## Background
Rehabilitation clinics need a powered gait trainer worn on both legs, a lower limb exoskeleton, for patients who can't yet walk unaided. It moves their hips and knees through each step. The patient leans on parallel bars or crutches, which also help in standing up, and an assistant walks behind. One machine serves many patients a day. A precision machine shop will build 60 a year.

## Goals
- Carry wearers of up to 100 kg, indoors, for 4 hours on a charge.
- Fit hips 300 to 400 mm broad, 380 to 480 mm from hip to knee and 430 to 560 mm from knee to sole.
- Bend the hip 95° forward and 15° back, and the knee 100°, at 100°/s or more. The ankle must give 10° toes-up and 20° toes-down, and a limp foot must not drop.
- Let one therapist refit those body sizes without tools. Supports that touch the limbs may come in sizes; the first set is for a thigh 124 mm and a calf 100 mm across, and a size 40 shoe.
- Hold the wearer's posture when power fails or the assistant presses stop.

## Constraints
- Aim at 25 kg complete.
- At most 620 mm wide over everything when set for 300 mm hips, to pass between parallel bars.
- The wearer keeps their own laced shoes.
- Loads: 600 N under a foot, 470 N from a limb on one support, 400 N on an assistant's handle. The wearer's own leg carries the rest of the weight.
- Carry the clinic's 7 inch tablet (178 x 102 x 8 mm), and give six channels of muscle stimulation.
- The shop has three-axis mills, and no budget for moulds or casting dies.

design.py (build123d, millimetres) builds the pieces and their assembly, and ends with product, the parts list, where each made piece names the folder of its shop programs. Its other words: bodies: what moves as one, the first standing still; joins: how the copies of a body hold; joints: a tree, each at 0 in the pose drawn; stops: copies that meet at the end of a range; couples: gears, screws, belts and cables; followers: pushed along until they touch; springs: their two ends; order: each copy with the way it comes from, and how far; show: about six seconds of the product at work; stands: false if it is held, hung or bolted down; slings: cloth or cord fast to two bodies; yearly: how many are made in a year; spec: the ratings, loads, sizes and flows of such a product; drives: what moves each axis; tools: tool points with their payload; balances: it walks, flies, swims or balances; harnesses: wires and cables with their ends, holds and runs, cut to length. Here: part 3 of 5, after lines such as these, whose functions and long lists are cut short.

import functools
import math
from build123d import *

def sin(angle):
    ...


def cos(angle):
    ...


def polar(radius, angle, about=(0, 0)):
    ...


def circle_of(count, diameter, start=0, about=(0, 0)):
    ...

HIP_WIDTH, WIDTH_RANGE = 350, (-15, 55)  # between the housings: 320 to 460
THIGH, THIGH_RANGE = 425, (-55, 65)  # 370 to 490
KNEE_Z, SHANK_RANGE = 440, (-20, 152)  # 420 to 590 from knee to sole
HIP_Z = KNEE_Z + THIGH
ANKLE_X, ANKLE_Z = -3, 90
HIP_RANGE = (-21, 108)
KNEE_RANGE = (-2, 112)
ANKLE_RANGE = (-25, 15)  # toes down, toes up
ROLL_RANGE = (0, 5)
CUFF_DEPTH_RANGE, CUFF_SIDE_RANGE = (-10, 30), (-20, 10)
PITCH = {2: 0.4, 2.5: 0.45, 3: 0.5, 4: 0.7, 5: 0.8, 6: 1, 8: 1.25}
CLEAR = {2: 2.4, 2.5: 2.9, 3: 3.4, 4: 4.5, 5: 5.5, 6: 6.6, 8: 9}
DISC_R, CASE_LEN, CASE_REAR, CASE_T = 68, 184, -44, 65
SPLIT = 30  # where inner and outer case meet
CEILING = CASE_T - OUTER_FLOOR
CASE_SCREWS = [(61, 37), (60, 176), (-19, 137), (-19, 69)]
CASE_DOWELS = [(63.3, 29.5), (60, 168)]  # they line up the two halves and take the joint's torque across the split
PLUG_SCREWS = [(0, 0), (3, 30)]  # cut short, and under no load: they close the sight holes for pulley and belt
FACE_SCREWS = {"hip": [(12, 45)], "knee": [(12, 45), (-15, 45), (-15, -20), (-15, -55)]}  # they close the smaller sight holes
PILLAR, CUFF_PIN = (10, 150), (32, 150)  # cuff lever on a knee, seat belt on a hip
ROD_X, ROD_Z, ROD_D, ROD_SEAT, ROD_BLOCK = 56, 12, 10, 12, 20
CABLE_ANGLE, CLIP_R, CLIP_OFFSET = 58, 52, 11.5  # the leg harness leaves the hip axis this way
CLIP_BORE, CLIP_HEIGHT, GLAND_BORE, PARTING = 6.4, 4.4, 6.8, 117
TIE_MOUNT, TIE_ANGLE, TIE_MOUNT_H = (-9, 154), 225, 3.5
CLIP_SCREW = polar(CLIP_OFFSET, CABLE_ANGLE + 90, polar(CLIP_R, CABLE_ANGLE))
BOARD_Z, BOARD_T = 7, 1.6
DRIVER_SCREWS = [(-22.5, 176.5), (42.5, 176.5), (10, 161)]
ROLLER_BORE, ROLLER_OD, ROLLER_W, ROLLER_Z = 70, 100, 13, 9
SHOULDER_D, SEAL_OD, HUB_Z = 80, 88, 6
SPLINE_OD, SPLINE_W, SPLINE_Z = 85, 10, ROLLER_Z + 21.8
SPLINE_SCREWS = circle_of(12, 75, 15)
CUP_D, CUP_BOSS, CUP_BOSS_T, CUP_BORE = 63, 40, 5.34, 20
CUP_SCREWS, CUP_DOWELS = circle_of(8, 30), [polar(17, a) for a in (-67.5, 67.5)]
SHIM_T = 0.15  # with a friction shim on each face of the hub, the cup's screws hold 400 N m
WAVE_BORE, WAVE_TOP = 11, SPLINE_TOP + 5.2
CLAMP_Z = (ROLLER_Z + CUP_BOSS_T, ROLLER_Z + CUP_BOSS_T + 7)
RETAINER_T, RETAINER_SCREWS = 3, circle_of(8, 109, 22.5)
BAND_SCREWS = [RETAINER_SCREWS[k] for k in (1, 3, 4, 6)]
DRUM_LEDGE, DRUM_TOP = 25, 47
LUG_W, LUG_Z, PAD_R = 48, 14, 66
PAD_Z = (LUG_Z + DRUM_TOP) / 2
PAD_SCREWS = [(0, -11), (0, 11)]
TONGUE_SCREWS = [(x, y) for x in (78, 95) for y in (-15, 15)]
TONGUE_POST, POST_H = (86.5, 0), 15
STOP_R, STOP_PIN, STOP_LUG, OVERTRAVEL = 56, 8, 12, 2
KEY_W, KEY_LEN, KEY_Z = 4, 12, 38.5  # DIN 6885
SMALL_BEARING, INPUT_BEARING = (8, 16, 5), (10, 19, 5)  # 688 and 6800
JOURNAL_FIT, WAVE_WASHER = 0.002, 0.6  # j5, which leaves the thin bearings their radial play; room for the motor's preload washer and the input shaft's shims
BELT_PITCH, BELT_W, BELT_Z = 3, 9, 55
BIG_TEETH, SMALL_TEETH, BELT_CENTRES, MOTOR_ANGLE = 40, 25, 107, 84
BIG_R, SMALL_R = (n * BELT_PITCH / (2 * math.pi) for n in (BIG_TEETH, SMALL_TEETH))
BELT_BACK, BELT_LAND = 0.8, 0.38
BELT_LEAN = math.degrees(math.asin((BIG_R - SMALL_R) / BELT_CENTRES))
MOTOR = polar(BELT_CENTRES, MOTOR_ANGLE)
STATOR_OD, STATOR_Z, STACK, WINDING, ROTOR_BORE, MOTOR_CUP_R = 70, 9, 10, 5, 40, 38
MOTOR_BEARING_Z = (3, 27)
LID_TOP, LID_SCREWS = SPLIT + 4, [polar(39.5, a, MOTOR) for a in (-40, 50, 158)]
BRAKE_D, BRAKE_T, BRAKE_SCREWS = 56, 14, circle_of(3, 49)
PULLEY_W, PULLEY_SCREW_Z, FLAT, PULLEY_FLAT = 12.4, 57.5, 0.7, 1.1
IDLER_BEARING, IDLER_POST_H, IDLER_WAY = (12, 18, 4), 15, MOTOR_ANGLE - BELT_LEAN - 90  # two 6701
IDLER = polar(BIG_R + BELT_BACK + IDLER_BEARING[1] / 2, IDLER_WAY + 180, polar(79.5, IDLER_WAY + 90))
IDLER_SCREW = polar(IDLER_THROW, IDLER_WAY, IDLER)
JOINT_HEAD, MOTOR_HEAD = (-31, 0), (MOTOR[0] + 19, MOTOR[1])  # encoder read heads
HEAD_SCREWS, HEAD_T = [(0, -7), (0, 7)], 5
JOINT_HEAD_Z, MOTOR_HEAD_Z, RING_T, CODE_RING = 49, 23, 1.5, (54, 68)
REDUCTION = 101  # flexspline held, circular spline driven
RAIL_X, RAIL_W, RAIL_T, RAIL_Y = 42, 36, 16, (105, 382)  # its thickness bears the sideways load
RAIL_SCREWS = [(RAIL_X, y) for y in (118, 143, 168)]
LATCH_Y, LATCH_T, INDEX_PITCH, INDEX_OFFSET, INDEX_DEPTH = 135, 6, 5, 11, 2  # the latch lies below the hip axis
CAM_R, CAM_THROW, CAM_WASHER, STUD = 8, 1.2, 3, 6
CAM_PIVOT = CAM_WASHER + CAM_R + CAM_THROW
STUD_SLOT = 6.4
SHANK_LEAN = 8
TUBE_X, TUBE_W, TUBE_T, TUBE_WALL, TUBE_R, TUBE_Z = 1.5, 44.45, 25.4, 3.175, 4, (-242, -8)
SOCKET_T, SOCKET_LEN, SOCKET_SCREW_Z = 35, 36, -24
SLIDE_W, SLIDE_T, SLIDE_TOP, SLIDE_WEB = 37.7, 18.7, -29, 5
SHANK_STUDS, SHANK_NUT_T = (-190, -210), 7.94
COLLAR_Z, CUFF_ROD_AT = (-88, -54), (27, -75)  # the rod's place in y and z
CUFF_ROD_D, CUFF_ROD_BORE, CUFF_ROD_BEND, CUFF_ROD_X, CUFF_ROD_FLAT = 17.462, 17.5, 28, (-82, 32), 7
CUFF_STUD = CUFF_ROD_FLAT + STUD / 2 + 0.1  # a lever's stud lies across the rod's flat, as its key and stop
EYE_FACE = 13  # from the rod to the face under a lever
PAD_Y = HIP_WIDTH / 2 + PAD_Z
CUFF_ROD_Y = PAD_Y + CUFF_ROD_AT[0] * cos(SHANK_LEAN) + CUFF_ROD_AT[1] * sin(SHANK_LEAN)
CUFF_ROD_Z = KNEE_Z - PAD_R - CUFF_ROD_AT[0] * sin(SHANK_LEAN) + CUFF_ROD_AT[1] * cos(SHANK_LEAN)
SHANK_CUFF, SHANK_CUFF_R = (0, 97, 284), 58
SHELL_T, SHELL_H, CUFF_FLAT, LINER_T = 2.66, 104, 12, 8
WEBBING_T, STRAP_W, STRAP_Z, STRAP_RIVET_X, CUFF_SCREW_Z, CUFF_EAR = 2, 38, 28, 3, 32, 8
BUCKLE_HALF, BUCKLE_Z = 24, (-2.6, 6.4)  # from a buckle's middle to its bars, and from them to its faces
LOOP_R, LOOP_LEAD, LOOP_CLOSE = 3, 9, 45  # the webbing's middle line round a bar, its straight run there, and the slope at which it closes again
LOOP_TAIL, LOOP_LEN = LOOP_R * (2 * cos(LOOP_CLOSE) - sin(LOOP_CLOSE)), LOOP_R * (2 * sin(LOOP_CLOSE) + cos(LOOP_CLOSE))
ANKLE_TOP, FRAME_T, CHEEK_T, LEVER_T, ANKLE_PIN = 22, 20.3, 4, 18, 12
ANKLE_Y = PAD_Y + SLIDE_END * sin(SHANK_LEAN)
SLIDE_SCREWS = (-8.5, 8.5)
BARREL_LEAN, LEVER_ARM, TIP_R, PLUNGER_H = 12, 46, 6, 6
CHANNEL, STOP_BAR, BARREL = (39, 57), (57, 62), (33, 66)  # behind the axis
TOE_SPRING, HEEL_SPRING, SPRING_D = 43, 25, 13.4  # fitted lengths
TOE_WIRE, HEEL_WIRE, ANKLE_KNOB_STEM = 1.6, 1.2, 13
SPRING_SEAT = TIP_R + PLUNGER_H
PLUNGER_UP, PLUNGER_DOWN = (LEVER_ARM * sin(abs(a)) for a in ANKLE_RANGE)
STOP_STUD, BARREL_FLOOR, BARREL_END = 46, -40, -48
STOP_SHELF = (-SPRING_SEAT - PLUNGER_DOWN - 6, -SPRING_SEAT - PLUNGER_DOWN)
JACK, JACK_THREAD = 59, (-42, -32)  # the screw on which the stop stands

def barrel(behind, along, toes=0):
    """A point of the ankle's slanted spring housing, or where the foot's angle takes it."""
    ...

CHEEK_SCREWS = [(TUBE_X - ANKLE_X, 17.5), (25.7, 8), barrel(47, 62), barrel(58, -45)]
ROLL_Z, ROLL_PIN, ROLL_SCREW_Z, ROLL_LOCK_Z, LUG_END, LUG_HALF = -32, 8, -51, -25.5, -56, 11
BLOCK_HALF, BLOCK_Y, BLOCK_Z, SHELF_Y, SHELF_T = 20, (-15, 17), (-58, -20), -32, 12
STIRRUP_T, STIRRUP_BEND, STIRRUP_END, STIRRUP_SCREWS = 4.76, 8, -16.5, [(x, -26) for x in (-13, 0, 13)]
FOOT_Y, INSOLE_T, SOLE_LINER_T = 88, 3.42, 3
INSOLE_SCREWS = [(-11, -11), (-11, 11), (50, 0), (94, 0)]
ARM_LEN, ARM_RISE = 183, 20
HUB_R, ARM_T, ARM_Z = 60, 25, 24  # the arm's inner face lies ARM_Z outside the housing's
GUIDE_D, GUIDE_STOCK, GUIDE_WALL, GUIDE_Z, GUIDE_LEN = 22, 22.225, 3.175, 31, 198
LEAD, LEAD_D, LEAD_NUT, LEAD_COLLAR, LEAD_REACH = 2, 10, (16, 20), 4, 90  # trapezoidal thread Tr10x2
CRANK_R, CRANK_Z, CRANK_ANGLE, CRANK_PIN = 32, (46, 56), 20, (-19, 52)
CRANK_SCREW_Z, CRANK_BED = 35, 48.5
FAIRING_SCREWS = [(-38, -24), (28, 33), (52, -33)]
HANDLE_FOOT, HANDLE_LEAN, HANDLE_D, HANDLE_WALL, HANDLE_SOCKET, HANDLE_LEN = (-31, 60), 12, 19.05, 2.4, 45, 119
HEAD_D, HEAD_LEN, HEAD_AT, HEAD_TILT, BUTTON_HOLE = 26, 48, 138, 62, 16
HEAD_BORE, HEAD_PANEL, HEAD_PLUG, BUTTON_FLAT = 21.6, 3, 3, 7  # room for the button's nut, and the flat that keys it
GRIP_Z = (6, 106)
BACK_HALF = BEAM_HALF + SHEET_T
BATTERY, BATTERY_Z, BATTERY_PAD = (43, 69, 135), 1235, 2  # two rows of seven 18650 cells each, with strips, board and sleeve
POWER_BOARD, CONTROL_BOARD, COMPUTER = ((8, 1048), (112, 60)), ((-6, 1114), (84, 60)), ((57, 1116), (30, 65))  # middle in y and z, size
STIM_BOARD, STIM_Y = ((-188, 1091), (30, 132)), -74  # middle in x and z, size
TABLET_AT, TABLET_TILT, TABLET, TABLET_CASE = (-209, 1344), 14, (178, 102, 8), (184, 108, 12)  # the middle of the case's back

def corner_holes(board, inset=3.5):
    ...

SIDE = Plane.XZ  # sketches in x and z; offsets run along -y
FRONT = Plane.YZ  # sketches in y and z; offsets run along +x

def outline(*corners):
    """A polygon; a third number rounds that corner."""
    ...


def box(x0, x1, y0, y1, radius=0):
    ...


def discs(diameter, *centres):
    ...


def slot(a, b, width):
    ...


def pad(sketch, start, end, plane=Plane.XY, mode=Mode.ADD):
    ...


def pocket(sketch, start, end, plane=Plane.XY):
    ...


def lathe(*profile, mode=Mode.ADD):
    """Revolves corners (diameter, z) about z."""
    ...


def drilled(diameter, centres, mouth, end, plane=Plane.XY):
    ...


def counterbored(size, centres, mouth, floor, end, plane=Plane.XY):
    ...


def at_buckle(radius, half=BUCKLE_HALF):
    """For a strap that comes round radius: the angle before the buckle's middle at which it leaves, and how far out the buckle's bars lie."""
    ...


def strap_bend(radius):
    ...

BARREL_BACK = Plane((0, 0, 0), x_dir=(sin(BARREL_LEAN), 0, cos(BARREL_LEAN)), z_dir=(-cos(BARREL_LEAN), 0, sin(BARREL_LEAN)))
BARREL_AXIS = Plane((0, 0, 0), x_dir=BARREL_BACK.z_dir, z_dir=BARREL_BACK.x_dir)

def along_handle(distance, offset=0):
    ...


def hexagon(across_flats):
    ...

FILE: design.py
def make_ring(inside, outside, height, start=0):
    with BuildPart() as ring:
        lathe((inside, start), (outside, start), (outside, start + height), (inside, start + height))
    return ring.part


def make_flanged(inside, shank, length, flange, thickness):
    """Flanged bushes and clinch nuts: the flange stands on z = 0."""
    with BuildPart() as part:
        lathe((inside, -length), (shank, -length), (shank, 0), (flange, 0), (flange, thickness), (inside, thickness))
    return part.part


def make_thin_nut(size, across_flats, height):
    with BuildPart() as nut:
        pad(hexagon(across_flats) - discs(size), 0, height)
    return nut.part


def raceway(bearing, play=0.0):
    """The face between a ball bearing's rings, from below; the balls are a ridge in the inner ring's groove"""
    inside, outside, width = bearing
    land = inside + 0.325 * (outside - inside) + play
    return [(land, 0.3), (land, width / 2 - 0.4), (land - 0.8, width / 2), (land, width / 2 + 0.4), (land, width - 0.3)]


def make_inner_ring(bearing):
    (inside, _, width), (land, _), *ridge, _ = bearing, *raceway(bearing)
    with BuildPart() as ring:
        lathe((inside, 0), (land, 0), *ridge, (land, width), (inside, width))
    return ring.part


def make_outer_ring(bearing):
    inside, outside, width = bearing
    race = outside - 0.3 * (outside - inside)
    with BuildPart() as ring:
        lathe((race, 0.3), (race, 0), (outside, 0), (outside, width), (race, width), (race, width - 0.3), *raceway(bearing, 0.1)[::-1])
    return ring.part


def make_roller_outer_ring():
    middle = ROLLER_W / 2
    with BuildPart() as ring:
        lathe((84.7, 0), (ROLLER_OD - 1.2, 0), (ROLLER_OD, 0.6), (ROLLER_OD, ROLLER_W - 0.6), (ROLLER_OD - 1.2, ROLLER_W), (84.7, ROLLER_W), (84.7, middle + 3.5), (91.7, middle), (84.7, middle - 3.5))
    return ring.part


def make_roller_inner_ring():
    """The row of crossed rollers is the ridge on this ring."""
    middle = ROLLER_W / 2
    with BuildPart() as ring:
        lathe((ROLLER_BORE + 1.2, 0), (83.7, 0), (83.7, middle - 3.5), (84.6, middle - 3.5), (91.6, middle), (84.6, middle + 3.5), (83.7, middle + 3.5), (83.7, ROLLER_W),
              (ROLLER_BORE + 1.2, ROLLER_W), (ROLLER_BORE, ROLLER_W - 0.6), (ROLLER_BORE, 0.6))
    return ring.part


def make_e_clip(groove, outside, thickness):
    with BuildPart() as clip:
        pad(discs(outside) - discs(groove) - box(0, outside, -0.41 * groove, 0.41 * groove), 0, thickness)
    return clip.part


def make_o_ring(inside, cord):
    with BuildPart() as ring:
        Torus((inside + cord) / 2, cord / 2)
    return ring.part


def make_wave_washer():
    """Its three waves are drawn as steps and as they sit"""
    with BuildPart() as washer:
        pad(discs(15.8) - discs(13.6), 0, WAVE_WASHER)
        for start, low, top in ((0, 0, 0.2), (60, 0.4, 1)):
            pocket(discs(11, *circle_of(3, 14.7, start)), low, top)
    return washer.part


def make_friction_shim():
    with BuildPart() as shim:
        pad(discs(CUP_BOSS) - discs(CUP_BORE + 0.2) - discs(CLEAR[4], *CUP_SCREWS) - discs(3.2, *CUP_DOWELS), 0, SHIM_T)
    return shim.part


def make_lip_seal():
    with BuildPart() as seal:
        lathe((SEAL_OD, 0), (SEAL_OD, 3), (SEAL_OD - 2, 3), (SEAL_OD - 2, 1), (SHOULDER_D + 3, 1), (SHOULDER_D + 1, 2.6), (SHOULDER_D - 0.6, 2.2), (SHOULDER_D + 2, 0))
    return seal.part


STRAIN_WAVE_CUP_OD = 85  # circular spline outer diameter, h7
STRAIN_WAVE_CUP_W = 10  # circular spline width
STRAIN_WAVE_CUP_PCD = 75  # its bolt circle
STRAIN_WAVE_CUP_N = 12  # its screws, class 12.9; some makers drill 16 from size 17 up
STRAIN_WAVE_CUP_HOLE = 4.5  # its screw holes
STRAIN_WAVE_CUP_L = 37  # length over all
STRAIN_WAVE_CUP_PD = 63.5  # pitch diameter of the teeth
STRAIN_WAVE_CUP_BOSS = 40  # output boss diameter
STRAIN_WAVE_CUP_BORE = 20  # output boss bore, H7
STRAIN_WAVE_CUP_BPCD = 30  # output bolt circle
STRAIN_WAVE_CUP_BN = 8  # output screws
STRAIN_WAVE_CUP_BHOLE = 4.5  # output screw holes
STRAIN_WAVE_CUP_P = 5.2  # how far the input hub stands above the circular spline
STRAIN_WAVE_CUP_HUB = 25.1  # input hub diameter
STRAIN_WAVE_CUP_SHAFT = 11  # motor shaft bore, H7
STRAIN_WAVE_CUP_KEY = 4  # keyway width; 0: held by set screws alone
STRAIN_WAVE_CUP_KH = 1.8  # keyway depth in the hub
STRAIN_WAVE_CUP_SET = 4  # set screws in the hub, two at 90 degrees


def make_strain_wave_cup_circular_spline():
    with BuildPart() as ring:
        Cylinder(STRAIN_WAVE_CUP_OD / 2, STRAIN_WAVE_CUP_W, align=(Align.CENTER, Align.CENTER, Align.MIN))
        chamfer(ring.edges().filter_by(GeomType.CIRCLE), 0.01 * STRAIN_WAVE_CUP_OD)
        Hole(0.501 * STRAIN_WAVE_CUP_PD)  # the fine teeth (0.2 to 1 mm high) are drawn as smooth faces
        with PolarLocations(STRAIN_WAVE_CUP_PCD / 2, STRAIN_WAVE_CUP_N):
            Hole(STRAIN_WAVE_CUP_HOLE / 2)
    return ring.part


def make_strain_wave_cup_flexspline():
    r, t = 0.4965 * STRAIN_WAVE_CUP_PD, 0.012 * STRAIN_WAVE_CUP_PD  # outside radius and wall of the cup
    low, b = STRAIN_WAVE_CUP_P + STRAIN_WAVE_CUP_W - STRAIN_WAVE_CUP_L, STRAIN_WAVE_CUP_BOSS / 2
    with BuildPart() as cup:
        with BuildSketch(Plane.XZ):
            with BuildLine():
                Polyline((0, low), (b, low), (b, low + t / 2), (r - 4 * t, low + t / 2), (r - t / 2, low + 4 * t), (r - t / 2, -t), (r, 0), (r, STRAIN_WAVE_CUP_W),
                         (r - 0.7 * t, STRAIN_WAVE_CUP_W), (r - 0.7 * t, 0), (r - 1.5 * t, -t), (r - 1.5 * t, low + 4.5 * t), (r - 4.5 * t, low + 1.5 * t), (b, low + 1.5 * t), (b, low + 7 * t), (0, low + 7 * t), close=True)
            make_face()
        revolve(axis=Axis.Z)
        Hole(STRAIN_WAVE_CUP_BORE / 2)
        with PolarLocations(STRAIN_WAVE_CUP_BPCD / 2, STRAIN_WAVE_CUP_BN):
            Hole(STRAIN_WAVE_CUP_BHOLE / 2)
        with Locations(*CUP_DOWELS):
            Hole(3.1 / 2)
    return cup.part


def make_strain_wave_cup_wave_generator():
    ball, mid = 0.07 * STRAIN_WAVE_CUP_PD, 0.41 * STRAIN_WAVE_CUP_PD  # balls of the thin bearing and their circle; its ellipse (a few tenths) isn't drawn
    up = (Align.CENTER, Align.CENTER, Align.MAX)
    with BuildPart() as plug:
        with Locations((0, 0, STRAIN_WAVE_CUP_W - 0.3)):
            Cylinder(0.487 * STRAIN_WAVE_CUP_PD, STRAIN_WAVE_CUP_W - 0.3, align=up)
        with BuildSketch(Plane.XY.offset(STRAIN_WAVE_CUP_W)):  # gap between the races, where the balls show
            Circle(mid + 0.4 * ball)
            Circle(mid - 0.4 * ball, mode=Mode.SUBTRACT)
        extrude(amount=-STRAIN_WAVE_CUP_W / 2, mode=Mode.SUBTRACT)
        with Locations((0, 0, STRAIN_WAVE_CUP_W / 2)):
            with PolarLocations(mid, 23):
                Sphere(ball / 2)
        with Locations((0, 0, STRAIN_WAVE_CUP_W + STRAIN_WAVE_CUP_P)):
            Cylinder(STRAIN_WAVE_CUP_HUB / 2, STRAIN_WAVE_CUP_W + STRAIN_WAVE_CUP_P, align=up)
            Hole(STRAIN_WAVE_CUP_SHAFT / 2)
            if STRAIN_WAVE_CUP_KEY:
                with Locations((0, STRAIN_WAVE_CUP_SHAFT / 4 + STRAIN_WAVE_CUP_KH / 2, 0)):
                    Box(STRAIN_WAVE_CUP_KEY, STRAIN_WAVE_CUP_SHAFT / 2 + STRAIN_WAVE_CUP_KH, 3 * (STRAIN_WAVE_CUP_W + STRAIN_WAVE_CUP_P), mode=Mode.SUBTRACT)
        with Locations(Location((0, -STRAIN_WAVE_CUP_HUB / 4, STRAIN_WAVE_CUP_W + STRAIN_WAVE_CUP_P / 2), (90, 0, 0)), Location((STRAIN_WAVE_CUP_HUB / 4, 0, STRAIN_WAVE_CUP_W + STRAIN_WAVE_CUP_P / 2), (0, 90, 0))):
            Cylinder(STRAIN_WAVE_CUP_SET / 2, STRAIN_WAVE_CUP_HUB / 2, mode=Mode.SUBTRACT)
    return plug.part


def make_key():
    with BuildPart() as key:
        pad(slot((0, (KEY_W - KEY_LEN) / 2), (0, (KEY_LEN - KEY_W) / 2), KEY_W), 0, KEY_W, FRONT)
    return key.part


def make_stator():
    with BuildPart() as stator:
        lathe((51, 0), (53.6, 0), (53.6, 1.5 - WINDING), (56.6, -WINDING), (63, -WINDING), (66, 1.5 - WINDING), (66, 0), (STATOR_OD, 0), (STATOR_OD, STACK), (66, STACK),
              (66, STACK + WINDING - 1.5), (63, STACK + WINDING), (56.6, STACK + WINDING), (53.6, STACK + WINDING - 1.5), (53.6, STACK), (51, STACK))
        with Locations((0, 0, -WINDING), (0, 0, STACK + WINDING)):
            with PolarLocations(30, 18):
                Box(9, 1, 1.5 * WINDING, mode=Mode.SUBTRACT)  # between the coils
    return stator.part


def make_rotor():
    with BuildPart() as rotor:
        lathe((ROTOR_BORE, -2), (49.8, -2), (49.8, STACK + 2), (ROTOR_BORE + 1, STACK + 2), (ROTOR_BORE, STACK + 1.5))
        with Locations((0, 0, STACK / 2)):
            with PolarLocations(24.9, 20):
                Box(5, 0.5, STACK + 4, mode=Mode.SUBTRACT)  # between the magnets
    return rotor.part


def make_brake_body():
    with BuildPart() as body:
        lathe((15, 0), (BRAKE_D, 0), (BRAKE_D, BRAKE_T), (15, BRAKE_T), (15, 4.2), (43, 4.2), (43, 2), (15, 2))
        counterbored(2.5, BRAKE_SCREWS, BRAKE_T, BRAKE_T - 3, 0)
    return body.part


def make_brake_disc():
    with BuildPart() as disc:
        lathe((0, 0.5), (14, 0.5), (14, 2.05), (42, 2.05), (42, 4.15), (14, 4.15), (14, 8), (0, 8))
        pocket(discs(SMALL_BEARING[0] + 0.04) - box(SMALL_BEARING[0] / 2 - FLAT + 0.02, 9, -9, 9), 0, 8)
    return disc.part


def pulley(teeth, shaft):
    """HTD 3M. The flat in its bore drives it, and a set screw keeps it on; the big one is open at the top for the belt."""
    tip, half = teeth * BELT_PITCH / (2 * math.pi) - BELT_LAND, PULLEY_W / 2
    with BuildPart() as part:
        with BuildSketch(Plane.XY.offset(-half)):
            Circle(tip)
            with PolarLocations(tip, teeth):
                Polygon((0.3, 1.25), (-1.3, 0.7), (-1.3, -0.7), (0.3, -1.25), align=None, mode=Mode.SUBTRACT)
        extrude(amount=PULLEY_W)
        for side in (-1,) if teeth == BIG_TEETH else (-1, 1):
            pad(discs(2 * tip + 4.5), side * half, side * (half - 1.1))
        if teeth == BIG_TEETH:  # it stands over the drum's bearing boss
            pocket(discs(31), -half, -1)
            pad(discs(12.6), DRUM_TOP + INPUT_BEARING[2] - BELT_Z, 0)
            drilled(shaft + 0.02, [(0, 0)], -1, -half)
        pocket(discs(shaft + 0.02) - box(shaft / 2 - PULLEY_FLAT + 0.02, 9, -9, 9), -half, half)
        drilled(3, [(0, PULLEY_SCREW_Z - BELT_Z)], 0, tip + 1, FRONT)
    return part.part


def belt_loop(height):
    with BuildSketch() as loop:
        with BuildLine():
            large = ThreePointArc(*[polar(BIG_R + height, a) for a in (90 - BELT_LEAN, 180, BELT_LEAN - 90)])
            small = ThreePointArc(*[polar(SMALL_R + height, a, (BELT_CENTRES, 0)) for a in (BELT_LEAN - 90, 0, 90 - BELT_LEAN)])
            Line(large @ 1, small @ 0)
            Line(small @ 1, large @ 0)
        make_face()
    return loop.sketch


def make_belt():
    """The teeth that lie in the pulleys are left out"""
    tooth = [(-1.1, 0), (-0.5, -BELT_LAND - 1.15), (0.5, -BELT_LAND - 1.15), (1.1, 0)]
    teeth = Sketch() + [outline(*[polar(run + u, -BELT_LEAN, polar(BIG_R + h, 90 - BELT_LEAN)) for u, h in tooth]) for run in range(9, BELT_CENTRES - 7, BELT_PITCH)]
    with BuildPart() as belt:
        for part in (belt_loop(BELT_BACK) - belt_loop(-BELT_LAND), teeth, teeth.mirror(Plane.XZ)):
            pad(part, -BELT_W / 2, BELT_W / 2)
    return belt.part


def make_read_head():
    with BuildPart() as head:
        pad(box(-6, 6, -10, 10, 1.5), 0, HEAD_T)
        drilled(2.5, HEAD_SCREWS, HEAD_T, 0)
    return head.part


def make_cam_handle():
    """Closed, along x. Its slot meets the stud when it is shut and when it is thrown right over."""
    centre = CAM_PIVOT - CAM_THROW
    with BuildPart() as handle:
        pad(discs(2 * CAM_R, (0, centre)) + outline((0, centre + CAM_R), (24, 18, 40), (52, 11.5, 40), (72, 12.5, 1.5), (72, 8.5, 1.5), (50, 7, 40), (22, 11.5, 20), (0, 7)), -7, 7, SIDE)
        pad(outline((-10, -7), (12, -7), (30, -5.5), (72, -7, 4), (72, 7, 4), (30, 5.5), (12, 7), (-10, 7)), 0, 25, mode=Mode.INTERSECT)
        pocket(box(-10, STUD / 2 + 0.02, -STUD_SLOT / 2, STUD_SLOT / 2), 0, 25)
        drilled(9.1, [(0, CAM_PIVOT)], -7, 7, SIDE)
    return handle.part


def make_cam_stud(length):
    with BuildPart() as stud:
        pad(discs(STUD), -length, CAM_PIVOT)
        pad(discs(9, (0, CAM_PIVOT)), -7.3, 7.3, SIDE)
    return stud.part


def make_cable_clip():
    """The cable runs along y; the screw lies at +x."""
    with BuildPart() as clip:
        pad(discs(CLIP_BORE + 2.4, (0, CLIP_HEIGHT)) + box(0, CLIP_OFFSET + 5, 0, 2.4) - discs(CLIP_BORE, (0, CLIP_HEIGHT)), -5, 5, SIDE)
        drilled(4.4, [(CLIP_OFFSET, 0)], 2.4, 0)
    return clip.part


def make_tie_mount():
    """The cable lies along x."""
    with BuildPart() as mount:
        pad(box(-6, 6, -6, 6, 1), 0, 1)
        pad(box(-3, 3, -2, 2), 1, TIE_MOUNT_H)
        pocket(box(-1.6, 1.6, -2, 2), 1, TIE_MOUNT_H - 1)
    return mount.part


def make_clip_post():
    with BuildPart() as post:
        pad(hexagon(7), 0, POST_H)
        pad(discs(4), -8, 0)
        drilled(4, [(0, 0)], POST_H, POST_H - 8)
    return post.part


def make_lead_screw():
    """z runs outward from the arm's inner face."""
    with BuildPart() as screw:
        lathe((0, -LEAD_REACH), (LEAD_D - 1, -LEAD_REACH), (LEAD_D, 0.5 - LEAD_REACH), (LEAD_D, 0.5), (15, 0.5), (15, LEAD_COLLAR), (7.98, LEAD_COLLAR), (7.98, 44), (0, 44))
        pocket(box(-5, 5, CRANK_SCREW_Z - 4, 44), 4 - FLAT, 5, FRONT)
    return screw.part


def make_grip():
    low, top = GRIP_Z
    ribs = [(d, z + dz) for z in range(low + 8, top - 8, 8) for d, dz in ((27, 0), (29.5, 2), (29.5, 6))]
    with BuildPart() as grip:
        lathe((HANDLE_D + 0.05, low), (31, low), (31, low + 5), *ribs, (27, top - 4), (29, top), (HANDLE_D + 0.05, top))
    return grip.part


def make_button(cap):
    with BuildPart() as button:
        lathe((0, -16), (BUTTON_HOLE, -16), (BUTTON_HOLE, 0), (19, 0), (19, 1.5), (cap, 1.5), (cap, 5, 1.5), (0, 5))
        pocket(box(BUTTON_FLAT, 10, -9, 9), -16, 0)
    return button.part


def make_end_plug():
    with BuildPart() as plug:
        lathe((0, 0), (18.6, 0), (18.6, -7), (HEAD_BORE - 1, -7), (HEAD_BORE + 0.1, -6), (HEAD_BORE + 0.1, 0), (HEAD_D, 0), (HEAD_D, HEAD_PLUG, 2.5), (0, HEAD_PLUG))
    return plug.part


def make_gland():
    with BuildPart() as gland:
        lathe((0, -8), (12, -8), (12, 5.5), (16.8, 5.5), (16.8, 16), (13, 18.5), (0, 18.5))
        pad(hexagon(15), 0, 3.5)
        drilled(GLAND_BORE, [(0, 0)], 18.5, -8)
    return gland.part


def make_charge_socket():
    with BuildPart() as socket:
        lathe((0, -12), (16, -12), (16, 0), (19, 0), (19, 2), (16, 2), (16, 6), (13.2, 6), (13.2, -3), (0, -3))
        pad(discs(2, (-3.8, 0), (3.8, 0)), -3, 4)
    return socket.part


def make_key_switch():
    with BuildPart() as switch:
        pad(box(-10, 10, -13, 13, 3), 0, 2)
        pad(discs(12), -20, 4)
        pocket(box(-1, 1, -4, 4), -4, 4)
    return switch.part


def make_stimulator_socket():
    depth = BACK_HALF + STIM_Y
    with BuildPart() as socket:
        lathe((0, -depth), (12, -depth), (12, 0), (17, 0), (17, 2), (15, 3.5), (8, 3.5), (8, -6), (0, -6))
    return socket.part


def make_keypad():
    with BuildPart() as keypad:
        pad(box(-11, 11, -45, 45, 3), 0, 1)
        pad(discs(11, *[(0, 17 * k) for k in range(-2, 3)]), 1, 1.6)
    return keypad.part


def make_battery():
    with BuildPart() as pack:
        Box(*BATTERY)
        fillet(pack.edges().filter_by(Axis.Y), 9)
        fillet(pack.edges().group_by(Axis.Y)[0] + pack.edges().group_by(Axis.Y)[-1], 2)
    return pack.part


def make_computer():
    width, height = COMPUTER[1]
    with BuildPart() as computer:
        pad(box(-width / 2, width / 2, -height / 2, height / 2, 3), 0, BOARD_T)
        pad(box(-7, 7, 2, 16) + box(-6, 6, -14, -2), BOARD_T, BOARD_T + 1.5)
        pad(box(-4.5, 4.5, -24, -19.5), BOARD_T, BOARD_T + 4.2)
        drilled(2.75, corner_holes(((0, 0), COMPUTER[1])), BOARD_T, 0)
    return computer.part


def make_tablet():
    width, height, depth = TABLET
    with BuildPart() as tablet:
        pad(box(-height / 2, height / 2, -width / 2, width / 2, 6), 0, depth)
    return tablet.part


def ladder(way):
    """The end of a buckle's half: the webbing goes round the bar, and the edge beyond it pinches the tail."""
    half, (low, top) = STRAP_W / 2 + 0.3, BUCKLE_Z
    with BuildPart() as end:
        pad(box(way * (BUCKLE_HALF - 10), way * (BUCKLE_HALF + 10), -half - 3, half + 3, 2), low, top)
        pocket(box(way * (BUCKLE_HALF - 5), way * (BUCKLE_HALF + 6.5), -half, half), low, top)
        pocket(box(way * BUCKLE_HALF, way * (BUCKLE_HALF + 10), -half, half), low, LOOP_TAIL - LOOP_R + WEBBING_T / 2)
        pad(discs(2 * LOOP_R - WEBBING_T, (way * BUCKLE_HALF, 0)), -half, half, SIDE)
    return end.part


def make_buckle_socket():
    """Of a side-release buckle, shut; the webbing runs along x."""
    half, (low, top) = STRAP_W / 2 + 3.3, BUCKLE_Z
    with BuildPart() as socket:
        pad(box(8 - BUCKLE_HALF, BUCKLE_HALF - 10.2, -half, half), low, top)
        chamfer(socket.edges().filter_by(Axis.X).group_by(Axis.Z)[-1], 1)
        add(ladder(-1))
        pocket(box(10 - BUCKLE_HALF, BUCKLE_HALF, 2.5 - half, half - 2.5) + box(-11, 3, -half, half), low + 1.5, top - 1.5)
        pocket(discs(14, (-4, -half - 2), (-4, half + 2)), low, top)
    return socket.part

def make_buckle_plug():
    """Its two arms catch in the socket's side windows, and let go when they are squeezed."""
    half, (low, top), root = STRAP_W / 2 + 3.3, BUCKLE_Z, BUCKLE_HALF - 9
    arm = outline((root, half - 5), (root, half - 2.7), (3, half - 2.7), (3, half - 0.3), (-3, half - 0.8), (-10, half - 4), (-10, half - 5))
    with BuildPart() as plug:
        add(ladder(1))
        pad(arm + arm.mirror(Plane.XZ) + box(-9, root, -3, 3), low + 1.6, top - 1.6)
    return plug.part


def make_belt_keeper():
    """Bridges a belt and its tail, which run along x."""
    half = STRAP_W / 2 + 0.5
    with BuildPart() as keeper:
        pad(outline((-half - 5, 0), (half + 5, 0), (half + 3, 7, 2), (-half - 3, 7, 2)) - box(-half, half, 0, 4.5), -8, 8, FRONT)
    return keeper.part


# ======================================================================== where each copy goes, and in which order

XP, XN, YP, YN, ZP, ZN = (1, 0, 0), (-1, 0, 0), (0, 1, 0), (0, -1, 0), (0, 0, 1), (0, 0, -1)
PLACES, BODIES, PARTS = {}, {"pelvis": []}, {}
JOINS, JOINTS, STOPS, COUPLES, FOLLOWERS, SPRINGS, SLINGS, DRIVES, TOOLS = ([] for _ in range(9))


class Frame:
    """Coordinates of a sub-assembly; mirrored ones are left-handed."""

    def __init__(self, origin=(0, 0, 0), x=XP, y=YP, z=ZP):
        self.origin, self.axes = Vector(*origin), [Vector(*a) for a in (x, y, z)]
        self.hand = "A" if self.axes[0].cross(self.axes[1]).dot(self.axes[2]) > 0 else "B"

    def way(self, x, y, z=0):
        return list(self.axes[0] * x + self.axes[1] * y + self.axes[2] * z)

    def point(self, x, y, z=0):
        return list(self.origin + Vector(*self.way(x, y, z)))

    def inner(self, origin=(0, 0, 0), x=XP, y=YP, z=ZP):
        return Frame(self.point(*origin), self.way(*x), self.way(*y), self.way(*z))


class Bench:
    """One place at which copies are put together, step by step."""

    def __init__(self, frame, body, steps=None):
        self.frame, self.body, self.steps = frame, body, [] if steps is None else steps

    def on(self, body=None, frame=None):
        return Bench(frame or self.frame, body or self.body, self.steps)

    def put(self, piece, *spots, z=ZP, x=None, come=None, travel=70, join=None, together=False, **how):
        """Copies with their own z and x along those ways, which come from the side come (their z, if not given). Gives the last one's name."""
        names, x = [], x or (XP if abs(z[0]) < 1e-9 else (-z[1], z[0], 0))
        for spot in spots or [(0, 0, 0)]:
            PLACES.setdefault(piece, []).append(Location(Plane(self.frame.point(*spot), x_dir=self.frame.way(*x), z_dir=self.frame.way(*z))))
            names.append(f"{piece}-{len(PLACES[piece])}")
        BODIES.setdefault(self.body, []).extend(names)
        JOINS.extend([name, *join] for name in names if join)
        if together:
            self.steps[-1]["put"] += names
        else:
            self.steps.append({"put": names, **(how or {"from": self.frame.way(*(come or z)), "travel": travel})})
        return names[-1]

    def screws(self, piece, centres, level, z=ZP, **how):
        return self.put(piece, *[(*c, level) for c in centres], z=z, **how)

    def bearing(self, size, spot, housing, come):
        """Pushed on its journal up to the shoulder, where the preload keeps it; the outer ring belongs to the body housing."""
        self.put(f"Bearing {size} inner", spot, come=come)
        self.on(housing).put(f"Bearing {size} outer", spot, together=True)

    def lever(self, length, spot, z, x, bodies=(None, None)):
        """A cam lever, shut: its stud, washer and handle."""
        stud = self.put(f"Cam stud {length}", spot, z=z, x=x, travel=length + 30)
        return (stud, *[self.on(body).put(piece, spot, z=z, x=x, together=True) for piece, body in zip(("Cam washer", "Cam handle"), bodies)])

    def fit(self, name, other, *path):
        """What was built aside goes in along path, given from its place outward."""
        self.steps += [{"group": name, "steps": other.steps}, {"put": ["@" + name], "path": [self.frame.way(*move) for move in path]}]


def joint(name, kind, on, moves, at, axis, limits=None, stops=(), **more):
    JOINTS.append({"name": name, "type": kind, "on": on, "moves": moves, "at": list(at), "axis": list(axis), **({"range": list(limits)} if limits else {}), **more})
    STOPS.extend({"joint": name, "at": end, "between": list(pair)} for end, pair in zip(limits or (), stops))


def toward(angle):
    return (*polar(1, angle), 0)


def gear_cartridge(name, kind, frame, housing, output):
    lug, shaft_body = toward(180 + ARM_RISE if kind == "hip" else 270), name + " input"
    bench = Bench(frame.inner(x=lug, y=(-lug[1], lug[0], 0)), output)
    fixed, shaft, clamp = bench.on(housing, frame), Bench(frame, shaft_body), Bench(frame, housing)
    drum_copy = bench.put(f"{kind.title()} drum", come=ZN)
    bench.put("Stop pin", (STOP_R, 0, DRUM_TOP - 19), join=(drum_copy, "press"))
    ring = bench.put("Circular spline", (0, 0, SPLINE_Z), x=toward(15), come=ZN)
    bench.screws("Cap screw M4x16", SPLINE_SCREWS, SPLINE_Z, ZN)
    spindle = shaft.put("Input shaft", x=YN)
    shaft.put("Key", (0, 2.5 - WAVE_BORE / 2, KEY_Z), x=YN, come=YN, join=(spindle, "press"))
    wave = shaft.put("Wave generator", (0, 0, SPLINE_Z), x=XN if frame.hand == "A" else XP)
    shaft.put("Input spacer")
    shaft.bearing(6800, (0, 0, DRUM_TOP), output, ZP)
    shaft.bearing(688, (0, 0, CLAMP_Z[1] - SMALL_BEARING[2]), housing, ZN)
    bench.fit(name + " input shaft", shaft, (0, 0, -70))
    clamp.screws("Dowel 3x16", CUP_DOWELS, HUB_Z - 2.5 + 16, ZN, join=(clamp.put("Spline clamp"), "press"))
    clamp.put("Input shim", (0, 0, CLAMP_Z[1] - SMALL_BEARING[2] - WAVE_WASHER))  # takes the wave generator's thrust, and is picked to leave 0.02 to 0.05 of end play
    bench.fit(name + " spline clamp", clamp, (0, 0, -40))
    cup = fixed.put("Flexspline", (0, 0, SPLINE_Z), come=ZN)
    fixed.put("Friction shim", (0, 0, ROLLER_Z - SHIM_T), come=ZN)
    fixed.put("Bearing hub", come=ZN)
    bench.put("Roller bearing outer", (0, 0, ROLLER_Z), come=ZN)
    fixed.put("Roller bearing inner", (0, 0, ROLLER_Z), together=True)
    retainer = bench.put("Bearing retainer", come=ZN)
    bench.screws("Sunk screw M3x10", RETAINER_SCREWS, ROLLER_Z - RETAINER_T, ZN)
    bench.put("Lip seal", (0, 0, ROLLER_Z - RETAINER_T), come=ZN, join=(retainer, "press"))
    bench.put("Joint encoder ring", (0, 0, DRUM_TOP), join=(drum_copy, "glue"))
    bench.put("Joint band")
    bench.screws("Button screw M3x8", BAND_SCREWS, DRUM_LEDGE + 2)
    fixed.put("Friction shim", (0, 0, HUB_Z), come=ZN)
    return bench, wave, cup if kind == "hip" else ring


def drive(side, kind, frame, housing, output, axis):
    name = f"{side} {kind}"
    rotor_body, shaft_body = name + " motor", name + " input"
    bench, rotor, lid = Bench(frame, housing), Bench(frame, rotor_body), Bench(frame, housing)
    case = bench.put(f"Inner case {frame.hand}")
    if kind == "hip":
        bench.put("Guide bush", (ROD_X, CASE_LEN - 16, ROD_Z), z=YP, join=(case, "press"))
    else:
        bench.put("Guide rod", (ROD_X, CASE_LEN, ROD_Z), z=YP, join=(case, "press"))
        PARTS[name, "pin"] = bench.put("Dowel 6x16", (*CUFF_PIN, BOARD_Z - 1), z=ZN, join=(case, "press"))
    bench.screws("Dowel 4x12", CASE_DOWELS, SPLIT - 6, join=(case, "press"))
    bench.put("Wave washer", (*MOTOR, MOTOR_BEARING_Z[0] - WAVE_WASHER))
    stator = bench.put("Stator", (*MOTOR, STATOR_Z), join=(case, "glue"))
    spindle = rotor.put("Motor shaft", MOTOR, x=XP)
    hub = rotor.put("Rotor hub", MOTOR, come=ZN, join=(spindle, "press"))
    magnets = rotor.put("Rotor", (*MOTOR, STATOR_Z), come=ZN, join=(hub, "glue"))
    rotor.put("Motor encoder ring", (*MOTOR, STATOR_Z + STACK + 2), join=(hub, "glue"))
    for level, way in zip(MOTOR_BEARING_Z, (ZN, ZP)):
        rotor.bearing(688, (*MOTOR, level), housing, way)
    bench.fit(name + " rotor", rotor, (0, 0, 40))
    lid.put(f"Motor lid {frame.hand}")
    PARTS[name, "motor head"] = lid.put("Motor read head", (*MOTOR_HEAD, MOTOR_HEAD_Z), come=ZN)
    lid.screws("Sunk screw M2.5x10", [(MOTOR_HEAD[0] + x, MOTOR_HEAD[1] + y) for x, y in HEAD_SCREWS], LID_TOP)
    bench.fit(name + " motor lid", lid, (0, 0, 45))
    bench.screws("Cap screw M3x10", LID_SCREWS, LID_TOP)
    PARTS[name, "brake"] = bench.put("Brake body", (*MOTOR, LID_TOP))
    bench.on(rotor_body).put("Brake disc", (*MOTOR, LID_TOP), together=True)
    bench.screws("Cap screw M2.5x16", [(MOTOR[0] + x, MOTOR[1] + y) for x, y in BRAKE_SCREWS], LID_TOP + BRAKE_T - 3)
    cartridge, wave, spline = gear_cartridge(name, kind, frame, housing, output)
    bench.fit(name + " cartridge", cartridge, (0, 0, 70))
    bench.screws("Sunk screw M4x20", CUP_SCREWS, 0, ZN)
    wheels = []
    for piece, body, centre, way, shaft in (("Motor pulley", rotor_body, MOTOR, XP, SMALL_BEARING[0]), ("Gear pulley", shaft_body, (0, 0), YN, INPUT_BEARING[0])):
        wheels.append(bench.on(body).put(piece, (*centre, BELT_Z), x=way))
        bench.on(body).put("Set screw M3x6", (*[c + w * (shaft / 2 - PULLEY_FLAT + 6) for c, w in zip(centre, way)], PULLEY_SCREW_Z), z=way, travel=25)
    belt = bench.put("Belt", (0, 0, BELT_Z), x=toward(MOTOR_ANGLE), in_place="wound")  # hooked round the small pulley, then slid on over the big one's open side
    bench.put("Idler post", (*IDLER_SCREW, LID_TOP))
    eccentric = bench.put("Idler eccentric", IDLER, x=toward(IDLER_WAY))
    for level in (BELT_Z - IDLER_BEARING[2], BELT_Z):
        bench.put("Idler bearing", (*IDLER, level), join=(eccentric, "glue"))  # only the inner ring is bonded; the outer rolls on the belt's back
    bench.put("Idler washer", (*IDLER_SCREW, BELT_Z + IDLER_BEARING[2]))
    bench.put("Button screw M3x30", (*IDLER_SCREW, BELT_Z + IDLER_BEARING[2] + 0.8))
    PARTS[name, "board"] = bench.put("Driver board", (*PILLAR, BOARD_Z), x=YP)
    bench.screws("Button screw M3x8", DRIVER_SCREWS, BOARD_Z + BOARD_T)
    top = Bench(frame, housing)
    PARTS[name, "outer case"] = top.put(f"{kind.title()} case {side}")
    PARTS[name, "joint head"] = top.put("Joint read head", (*JOINT_HEAD, JOINT_HEAD_Z), come=ZN)
    top.screws("Sunk screw M2.5x16", [(JOINT_HEAD[0] + x, y) for x, y in HEAD_SCREWS], CASE_T)
    top.screws("Button screw M5x3", PLUG_SCREWS, CASE_T)
    top.screws("Button screw M2.5x3", FACE_SCREWS[kind], CASE_T)
    PARTS[name, "tie mount"] = top.put("Tie mount", (*TIE_MOUNT, CEILING), z=ZN, x=toward(TIE_ANGLE), join=(PARTS[name, "outer case"], "glue"))
    bench.fit(name + " outer case", top, (0, 0, 50))
    bench.screws("Cap screw M4x35", CASE_SCREWS, SPLIT + 29)
    PARTS[name, "frame"], PARTS[name, "stator"], PARTS[name, "inner case"] = frame, stator, case

    joint(shaft_body, "hinge", housing, shaft_body, frame.point(0, 0, BELT_Z), axis)
    joint(rotor_body, "hinge", housing, rotor_body, frame.point(*MOTOR, BELT_Z), axis)
    COUPLES.append({"follows": shaft_body, "drive": name, "ratio": REDUCTION if kind == "knee" else -REDUCTION, "between": [wave, spline], "unit": True})
    COUPLES.append({"follows": rotor_body, "drive": shaft_body, "between": wheels, "belt": belt})
    # 0.75 N m x 161.6 x 0.7 is 85 N m, at 10 A a phase; the peak, for 2 seconds, takes 1.15 of the motor's 2.1 N m; 3,500 rpm give 130 degrees a second.
    DRIVES.append({"joint": name, "by": [stator, magnets], "rated": 85, "peak": 130, "speed": 130, "brake": True})
    return bench


def hip_arm(side, frame):
    bench = Bench(frame, side + " arm")
    crank, way = bench.on(side + " crank"), toward(CRANK_ANGLE)
    across = (-way[1], way[0], 0)
    arm = bench.put(f"Hip arm {side}")
    bench.put("Flanged bush 8", (0, 0, LEAD_COLLAR + 1), z=ZN, join=(arm, "press"))
    bench.put("Flanged bush 8", (0, 0, ARM_T), join=(arm, "press"))
    PARTS[side, "guide"] = bench.put("Guide tube", (0, GUIDE_Z), (0, -GUIDE_Z), x=YN, come=ZN, join=(arm, "press"))
    PARTS[side, "lead screw"] = crank.put("Lead screw", x=way, come=ZN, travel=220)
    disc = crank.put("Crank disc", x=way)
    crank.put("Set screw M4x5", (*polar(4 - FLAT + 5, CRANK_ANGLE), CRANK_SCREW_Z), z=way)
    pivot = crank.on(frame=frame.inner((*polar(CRANK_PIN[0], CRANK_ANGLE), CRANK_PIN[1]), way, across))
    ring = pivot.put("Crank ring", (0, -5.5, 0), (0, 5.5, 0), z=YP, come=ZP)
    peg = bench.on(side + " crank handle").put("Crank handle", x=way)
    pivot.put("Dowel 4x40", (0, -20, 0), z=YP, join=(disc, "press"))
    rising = Vector(*frame.way(*way)).cross(Vector(*frame.way(*ZP)))
    joint(side + " crank handle", "hinge", crank.body, side + " crank handle", pivot.frame.point(0, 0, 0), rising, (0, 90), [(peg, disc)] * 2, holds_by=[ring, peg])
    handle = bench.on(frame=frame.inner((*HANDLE_FOOT, ARM_T / 2), toward(-HANDLE_LEAN), ZN, toward(90 - HANDLE_LEAN)))
    tube = handle.put("Handle tube", join=(arm, "glue"))
    bench.put("Set screw M3x3", (*along_handle(-HANDLE_SOCKET / 2), (ARM_T - HANDLE_D) / 2 - 3), z=ZN)
    handle.put("Grip", travel=140, join=(tube, "glue"))
    PARTS[side, "head"] = handle.put("Handle head", join=(tube, "glue"))
    fairing = Bench(frame, bench.body)
    fairing.screws("Insert M3", FAIRING_SCREWS, ARM_T, ZN, join=(fairing.put(f"Hub fairing {side}"), "press"))
    bench.fit(side + " fairing", fairing, (0, 0, 45))
    bench.screws("Cap screw M3x8", FAIRING_SCREWS, ARM_T - 4, ZN, travel=210)
    PARTS[side, "arm"], PARTS[side, "arm frame"], PARTS[side, "handle frame"] = arm, frame, handle.frame
    return bench


def ankle(side, half, shank):
    """The shank's slide with ankle and foot."""
    frame, body = half.inner((ANKLE_X, ANKLE_Y, ANKLE_Z)), side + " lower shank"
    bench, up, down, back = Bench(frame, body), tuple(BARREL_AXIS.z_dir), tuple(-BARREL_AXIS.z_dir), tuple(BARREL_BACK.z_dir)

    def spot(behind, along, y=0):
        x, z = barrel(behind, along)
        return (x, y, z)

    slide = bench.on(frame=shank).put("Shank slide", (TUBE_X, 0, 0), x=YP)
    housing = bench.put("Ankle frame", come=YP)
    bench.screws("Sunk screw M6x20", [(TUBE_X - ANKLE_X + x, 0) for x in SLIDE_SCREWS], 13, ZN)
    cheek = bench.put("Ankle cheek", (0, -(FRAME_T + CHEEK_T) / 2, 0), come=YN)
    bench.put("Button screw M4x10", *[(x, -FRAME_T / 2 - CHEEK_T, z) for x, z in CHEEK_SCREWS], z=YN)
    stop_bench = bench.on(side + " ankle stop")
    rocker = Bench(frame, side + " ankle lever")
    lever = rocker.put("Ankle lever")
    for way in (YP, YN):
        rocker.put("Flanged bush 12", (0, way[1] * LEVER_T / 2, 0), z=way, join=(lever, "press"))
    bench.fit(side + " ankle lever", rocker, (0, 40, 0))
    for which, sign, length, travel in (("toe", 1, TOE_SPRING, PLUNGER_UP), ("heel", -1, HEEL_SPRING, PLUNGER_DOWN)):
        name, along, way = f"{side} {which} plunger", sign * (TIP_R + PLUNGER_H / 2), tuple(sign * u for u in up)
        aside = Bench(frame, name)
        plunger = aside.put("Ankle plunger", spot(LEVER_ARM, along), z=way, x=back)
        pin = aside.put("Dowel 3x28", spot(LEVER_ARM, along, -14), z=YP, join=(plunger, "press"))
        spring = aside.put(f"{which.title()} spring", spot(LEVER_ARM, sign * SPRING_SEAT), z=way, join=(plunger, "press") if which == "toe" else None)
        if which == "heel":
            aside.on(body).put("Spring seat", spot(LEVER_ARM, -SPRING_SEAT - HEEL_SPRING), z=up, come=down)
            stop = aside.on(stop_bench.body).put("Ankle stop", z=up, x=back, come=back)
        bench.fit(name, aside, (0, 40, 0))
        joint(name, "slide", body, name, frame.point(*spot(LEVER_ARM, along)), frame.way(*way), (0, travel), [(pin, cheek)] * 2)
        FOLLOWERS.append({"joint": name, "between": [plunger, lever], "toward": -1})
        SPRINGS.append({"copy": spring, "from": [name, frame.point(*spot(LEVER_ARM, sign * SPRING_SEAT))], "to": [body, frame.point(*spot(LEVER_ARM, sign * (SPRING_SEAT + length)))]})
    bench.put("Ankle cheek", (0, (FRAME_T + CHEEK_T) / 2, 0), come=YP)
    bench.put("Button screw M4x10", *[(x, FRAME_T / 2 + CHEEK_T, z) for x, z in CHEEK_SCREWS], z=YP)
    bench.put("Ankle pin", (0, FRAME_T / 2 + CHEEK_T, 0), z=YP)
    bench.put("Pin clip", (0, -FRAME_T / 2 - CHEEK_T - 0.25, 0), z=YN, x=ZP, come=ZN, travel=30)
    bench.put("Ankle knob", spot(LEVER_ARM, -SPRING_SEAT - HEEL_SPRING - 2 - ANKLE_KNOB_STEM), z=down)
    jack = bench.on(side + " stop screw").put("Set screw M5x20", spot(JACK, STOP_SHELF[0] - 20), z=down)
    stud, washer, _ = stop_bench.lever(12, spot(BARREL[1], STOP_STUD), back, down)

    foot = Bench(frame, side + " foot")
    floor = foot.on(frame=half.inner((ANKLE_X, FOOT_Y, 0)))
    floor.put(f"Stirrup {side}")
    insole = floor.put(f"Insole {side}", (0, 0, STIRRUP_T))
    floor.screws("Sunk screw M4x8", INSOLE_SCREWS, STIRRUP_T + INSOLE_T)
    floor.put("Insole liner", (0, 0, STIRRUP_T + INSOLE_T + SOLE_LINER_T / 2), z=YP, come=ZP, join=(insole, "glue"))
    block = foot.put("Roll block", x=(half.way(*YP)[1], 0, 0), come=ZN)
    foot.screws("Button screw M6x16", STIRRUP_SCREWS, BLOCK_Z[1] + STIRRUP_T)
    bench.fit(side + " foot", foot, (0, 0, -60))
    bench.on(foot.body).put("Dowel 8x40", (-BLOCK_HALF, 0, ROLL_Z), z=XP, join=(block, "press"))
    setter = bench.on(side + " roll screw").put("Set screw M8x10", (0, LEVER_T / 2 + 10, ROLL_SCREW_Z), z=YP)  # sets the roll and bears the weight
    bench.on(side + " roll lock").put("Set screw M6x8", (0, LEVER_T / 2 + 8, ROLL_LOCK_Z), z=YP)  # is tightened against it, beyond the pin
    nut = bench.on(side + " upper shank", shank).put("Shank nut", (TUBE_X, SLIDE_T / 2 - SLIDE_WEB, 0), z=YN, x=ZP)

    joint(side + " ankle", "hinge", body, rocker.body, frame.point(0, 0, 0), YN, ANKLE_RANGE, [(lever, housing)] * 2)
    joint(side + " foot roll", "hinge", rocker.body, foot.body, frame.point(0, 0, ROLL_Z), (half.way(*YP)[1], 0, 0), ROLL_RANGE, [(block, lever)] * 2, holds_by=[setter, lever])
    stroke = (ROLL_Z - ROLL_SCREW_Z - 4) * sin(ROLL_RANGE[1])
    joint(side + " roll lock", "screw", foot.body, side + " roll lock", frame.point(0, BLOCK_Y[1], ROLL_LOCK_Z), frame.way(*YP), (0, 8 * 360), pitch=PITCH[6], comes_out=True)
    joint(side + " roll screw", "screw", foot.body, side + " roll screw", frame.point(0, BLOCK_Y[1], ROLL_SCREW_Z), frame.way(*YN), (0, stroke * 360 / PITCH[8]), pitch=PITCH[8], after={side + " roll lock": 360})
    FOLLOWERS.append({"joint": side + " foot roll", "between": [setter, lever], "toward": -1})
    joint(side + " stop screw", "screw", body, side + " stop screw", frame.point(*spot(JACK, JACK_THREAD[0])), frame.way(*up), (0, PLUNGER_DOWN * 360 / PITCH[5]), pitch=PITCH[5])
    FOLLOWERS.append({"joint": side + " ankle stop", "between": [stop, jack], "toward": -1})
    joint(side + " ankle stop", "slide", body, stop_bench.body, frame.point(*spot(STOP_BAR[1], STOP_STUD)), frame.way(*up), (0, PLUNGER_DOWN), [(stud, housing)] * 2, holds_by=[washer, housing])
    TOOLS.append({"on": insole, "at": floor.frame.point(0, 0, STIRRUP_T + INSOLE_T), "payload_kg": 6.5})  # a 100 kg wearer's leg of 16 kg lies in the cuffs; this at the foot has its moment about the hip
    return bench, slide, nut


def buckled(bench, name, spot, out, along, *straps, come=None, sewn=False):
    """Threads two straps (piece, spot, z, x) into the halves of a buckle that faces out, and brings it on; the first loop may be sewn shut. Gives the straps' names."""
    aside = Bench(bench.frame, bench.body)
    halves = [aside.put("Buckle " + half, spot, z=out, x=along, together=half == "plug") for half in ("socket", "plug")]
    names = [aside.put(piece, at, z=z, x=x, in_place="threaded") for piece, at, z, x in straps]
    if sewn:
        JOINS.append([names[0], halves[0], "sew"])
    bench.fit(name, aside, tuple(150 * c for c in come or out))
    return names


def both_halves(bench, piece, level):
    """A strap that lies toward +y, and the same turned over: first the one for a buckle's socket."""
    up = 1 if bench.frame.hand == "A" else -1
    return [(piece, (0, 0, level), (0, 0, way * up), XP) for way in (-1, 1)]


def cuff(bench, limb, radius):
    """Screws the shell to the block that lies on the bench, and rivets the straps to it."""
    shell = bench.put(f"{limb} shell", z=ZP if bench.frame.hand == "A" else ZN, come=XP)
    bench.put("Button screw M5x10", *[(-radius, 0, z) for z in (-CUFF_SCREW_Z, CUFF_SCREW_Z)], z=XP)
    front = CUFF_FLAT + at_buckle(strap_bend(radius), BUCKLE_HALF - CUFF_FLAT)[1]
    for which, z in (("lower", -STRAP_Z), ("upper", STRAP_Z)):
        _, strap = buckled(bench, f"{bench.body} {which} straps", (front, 0, z), XP, YP, *both_halves(bench, f"{limb} strap", z))
        for way in (YP, YN):
            bench.put("Strap rivet", (STRAP_RIVET_X, way[1] * (radius + SHELL_T + WEBBING_T), z), z=way)
    bench.put(f"{limb} liner", travel=150, join=(shell, "glue"))  # liner and pad hold by self-adhesive hook and loop
    bench.put(f"{limb} pad", x=XN, travel=150, join=(strap, "glue"))


def shank(robot, side, half):
    frame = half.inner((0, PAD_Y, KNEE_Z - PAD_R), XP, (0, cos(SHANK_LEAN), -sin(SHANK_LEAN)), (0, sin(SHANK_LEAN), cos(SHANK_LEAN)))
    bench = robot.on(side + " upper shank", frame)
    socket = bench.put("Shank socket", come=ZN)
    bench.screws("Sunk screw M8x20", [(y, x) for x, y in PAD_SCREWS], TUBE_Z[1], ZN)
    tube = bench.put("Shank tube", (TUBE_X, 0, 0), x=YP, come=ZN, join=(socket, "glue"))
    for way in (YP, YN):
        bench.put("Button screw M5x8", (TUBE_X, way[1] * SOCKET_T / 2, SOCKET_SCREW_Z), z=way)
    collar = bench.put("Rod collar", (TUBE_X, 0, 0), x=YP, come=ZN, travel=190, join=(tube, "glue"))
    bench.put("Button screw M5x6", (TUBE_X, -TUBE_T / 2 - 3, sum(COLLAR_Z) / 2), z=YN)
    lower, slide, nut = ankle(side, half, frame)
    bench.fit(side + " ankle", lower, (0, 0, -230))
    studs = [bench.lever(16, (TUBE_X, TUBE_T / 2, z), YP, XN)[0] for z in SHANK_STUDS]
    joint(side + " shank length", "slide", bench.body, lower.body, frame.point(TUBE_X, 0, TUBE_Z[0]), frame.way(*ZN), SHANK_RANGE, [(s, slide) for s in studs[::-1]], holds_by=[nut, slide])

    level = half.inner((0, CUFF_ROD_Y, CUFF_ROD_Z))
    rod = robot.on(side + " cuff rod", level).put("Cuff rod", z=(0, 0, half.way(*YP)[1]), come=XN, travel=90)
    stud = bench.on(frame=level).lever(25, (TUBE_X, EYE_FACE, CUFF_STUD), YP, ZN)[0]
    joint(side + " shank cuff depth", "slide", bench.body, side + " cuff rod", level.point(0, 0, 0), XP, CUFF_DEPTH_RANGE, [(stud, rod)] * 2, holds_by=[collar, rod])
    aside = Bench(half.inner((CUFF_ROD_X[0], SHANK_CUFF[1], CUFF_ROD_Z)), side + " shank cuff")
    block = aside.put("Shank cuff block")
    cuff(aside.on(frame=half.inner(SHANK_CUFF)), "Shank", SHANK_CUFF_R)
    robot.on(frame=half).fit(aside.body, aside, (0, -54, 0), (250, 0, 0))
    stud = robot.on(aside.body, aside.frame).lever(25, (-EYE_FACE, 0, -CUFF_STUD), XN, ZN)[0]
    joint(side + " shank cuff side", "slide", side + " cuff rod", aside.body, aside.frame.point(0, 0, 0), half.way(*YP), CUFF_SIDE_RANGE, [(stud, rod)] * 2, holds_by=[block, rod])


def leg(robot, side, half):
    upper, lower, arm = side + " upper thigh", side + " lower thigh", side + " arm"
    hip = half.inner((0, HIP_WIDTH / 2, HIP_Z), XP, ZN, YP)
    knee = half.inner((0, HIP_WIDTH / 2, KNEE_Z), XP, ZP, YP)
    joint(side + " hip", "hinge", arm, upper, hip.point(0, 0, PAD_Z), YN, HIP_RANGE)
    robot.on(frame=hip).fit(side + " hip drive", drive(side, "hip", hip, upper, arm, YN), (0, 0, -5), (200, 60, 0))
    tongue = robot.on(arm, hip.inner(x=toward(180 + ARM_RISE), y=toward(270 + ARM_RISE)))
    tongue.screws("Sunk screw M6x25", TONGUE_SCREWS, LUG_Z, ZN)
    tongue.put("Clip post", (*TONGUE_POST, LUG_Z), z=ZN)
    PARTS[side, "arm clip"] = tongue.put("Cable clip", (TONGUE_POST[0], CLIP_OFFSET, LUG_Z - POST_H), z=ZN, x=YN)
    tongue.put("Button screw M4x8", (*TONGUE_POST, LUG_Z - POST_H - 2.4), z=ZN)
    PARTS[side, "tongue frame"] = tongue.frame
    thigh = robot.on(upper, hip)
    PARTS[side, "thigh clip"] = thigh.put("Cable clip", polar(CLIP_R, CABLE_ANGLE), z=ZN, x=toward(CABLE_ANGLE + 90))
    thigh.put("Button screw M4x6", (*CLIP_SCREW, -2.4), z=ZN)

    unit = drive(side, "knee", knee, lower, side + " upper shank", YP)
    rail = unit.put("Thigh rail", (RAIL_X, 0, CASE_T), x=YP)
    unit.screws("Sunk screw M5x25", RAIL_SCREWS, CASE_T + RAIL_T)
    robot.fit(side + " knee drive", unit, (0, 0, -170))
    latch = Bench(hip, side + " latch")
    bridge = latch.put("Rail latch", (RAIL_X, LATCH_Y, CASE_T + RAIL_T), x=YP)
    latch.screws("Dowel 3x8", [(RAIL_X + x, LATCH_Y) for x in (-INDEX_OFFSET, INDEX_OFFSET)], CASE_T + RAIL_T - INDEX_DEPTH, join=(bridge, "press"))
    thigh.fit(latch.body, latch, (0, 0, 20))
    top = CASE_T + RAIL_T + LATCH_T
    stud, washer, handle = thigh.lever(30, (RAIL_X, LATCH_Y, top), ZP, YN, (latch.body, side + " thigh lever"))
    opened = {side + " thigh lever": 180, side + " latch": 2 * CAM_THROW}
    joint(side + " thigh lever", "hinge", upper, side + " thigh lever", hip.point(RAIL_X, LATCH_Y, top + CAM_PIVOT), (-half.way(*YP)[1], 0, 0), (0, 180), [(handle, stud)] * 2, holds_by=[handle, washer])
    joint(side + " latch", "slide", upper, latch.body, hip.point(RAIL_X, LATCH_Y, top), hip.way(*ZP), (0, 2 * CAM_THROW), [(bridge, rail), (washer, handle)], after={side + " thigh lever": 180})
    joint(side + " thigh length", "slide", upper, lower, hip.point(RAIL_X, LATCH_Y, CASE_T), ZN, THIGH_RANGE, [(stud, rail)] * 2, after=opened, holds_by=[bridge, rail])
    joint(side + " knee", "hinge", lower, side + " upper shank", knee.point(0, 0, PAD_Z), YP, KNEE_RANGE)
    shank(robot, side, half)
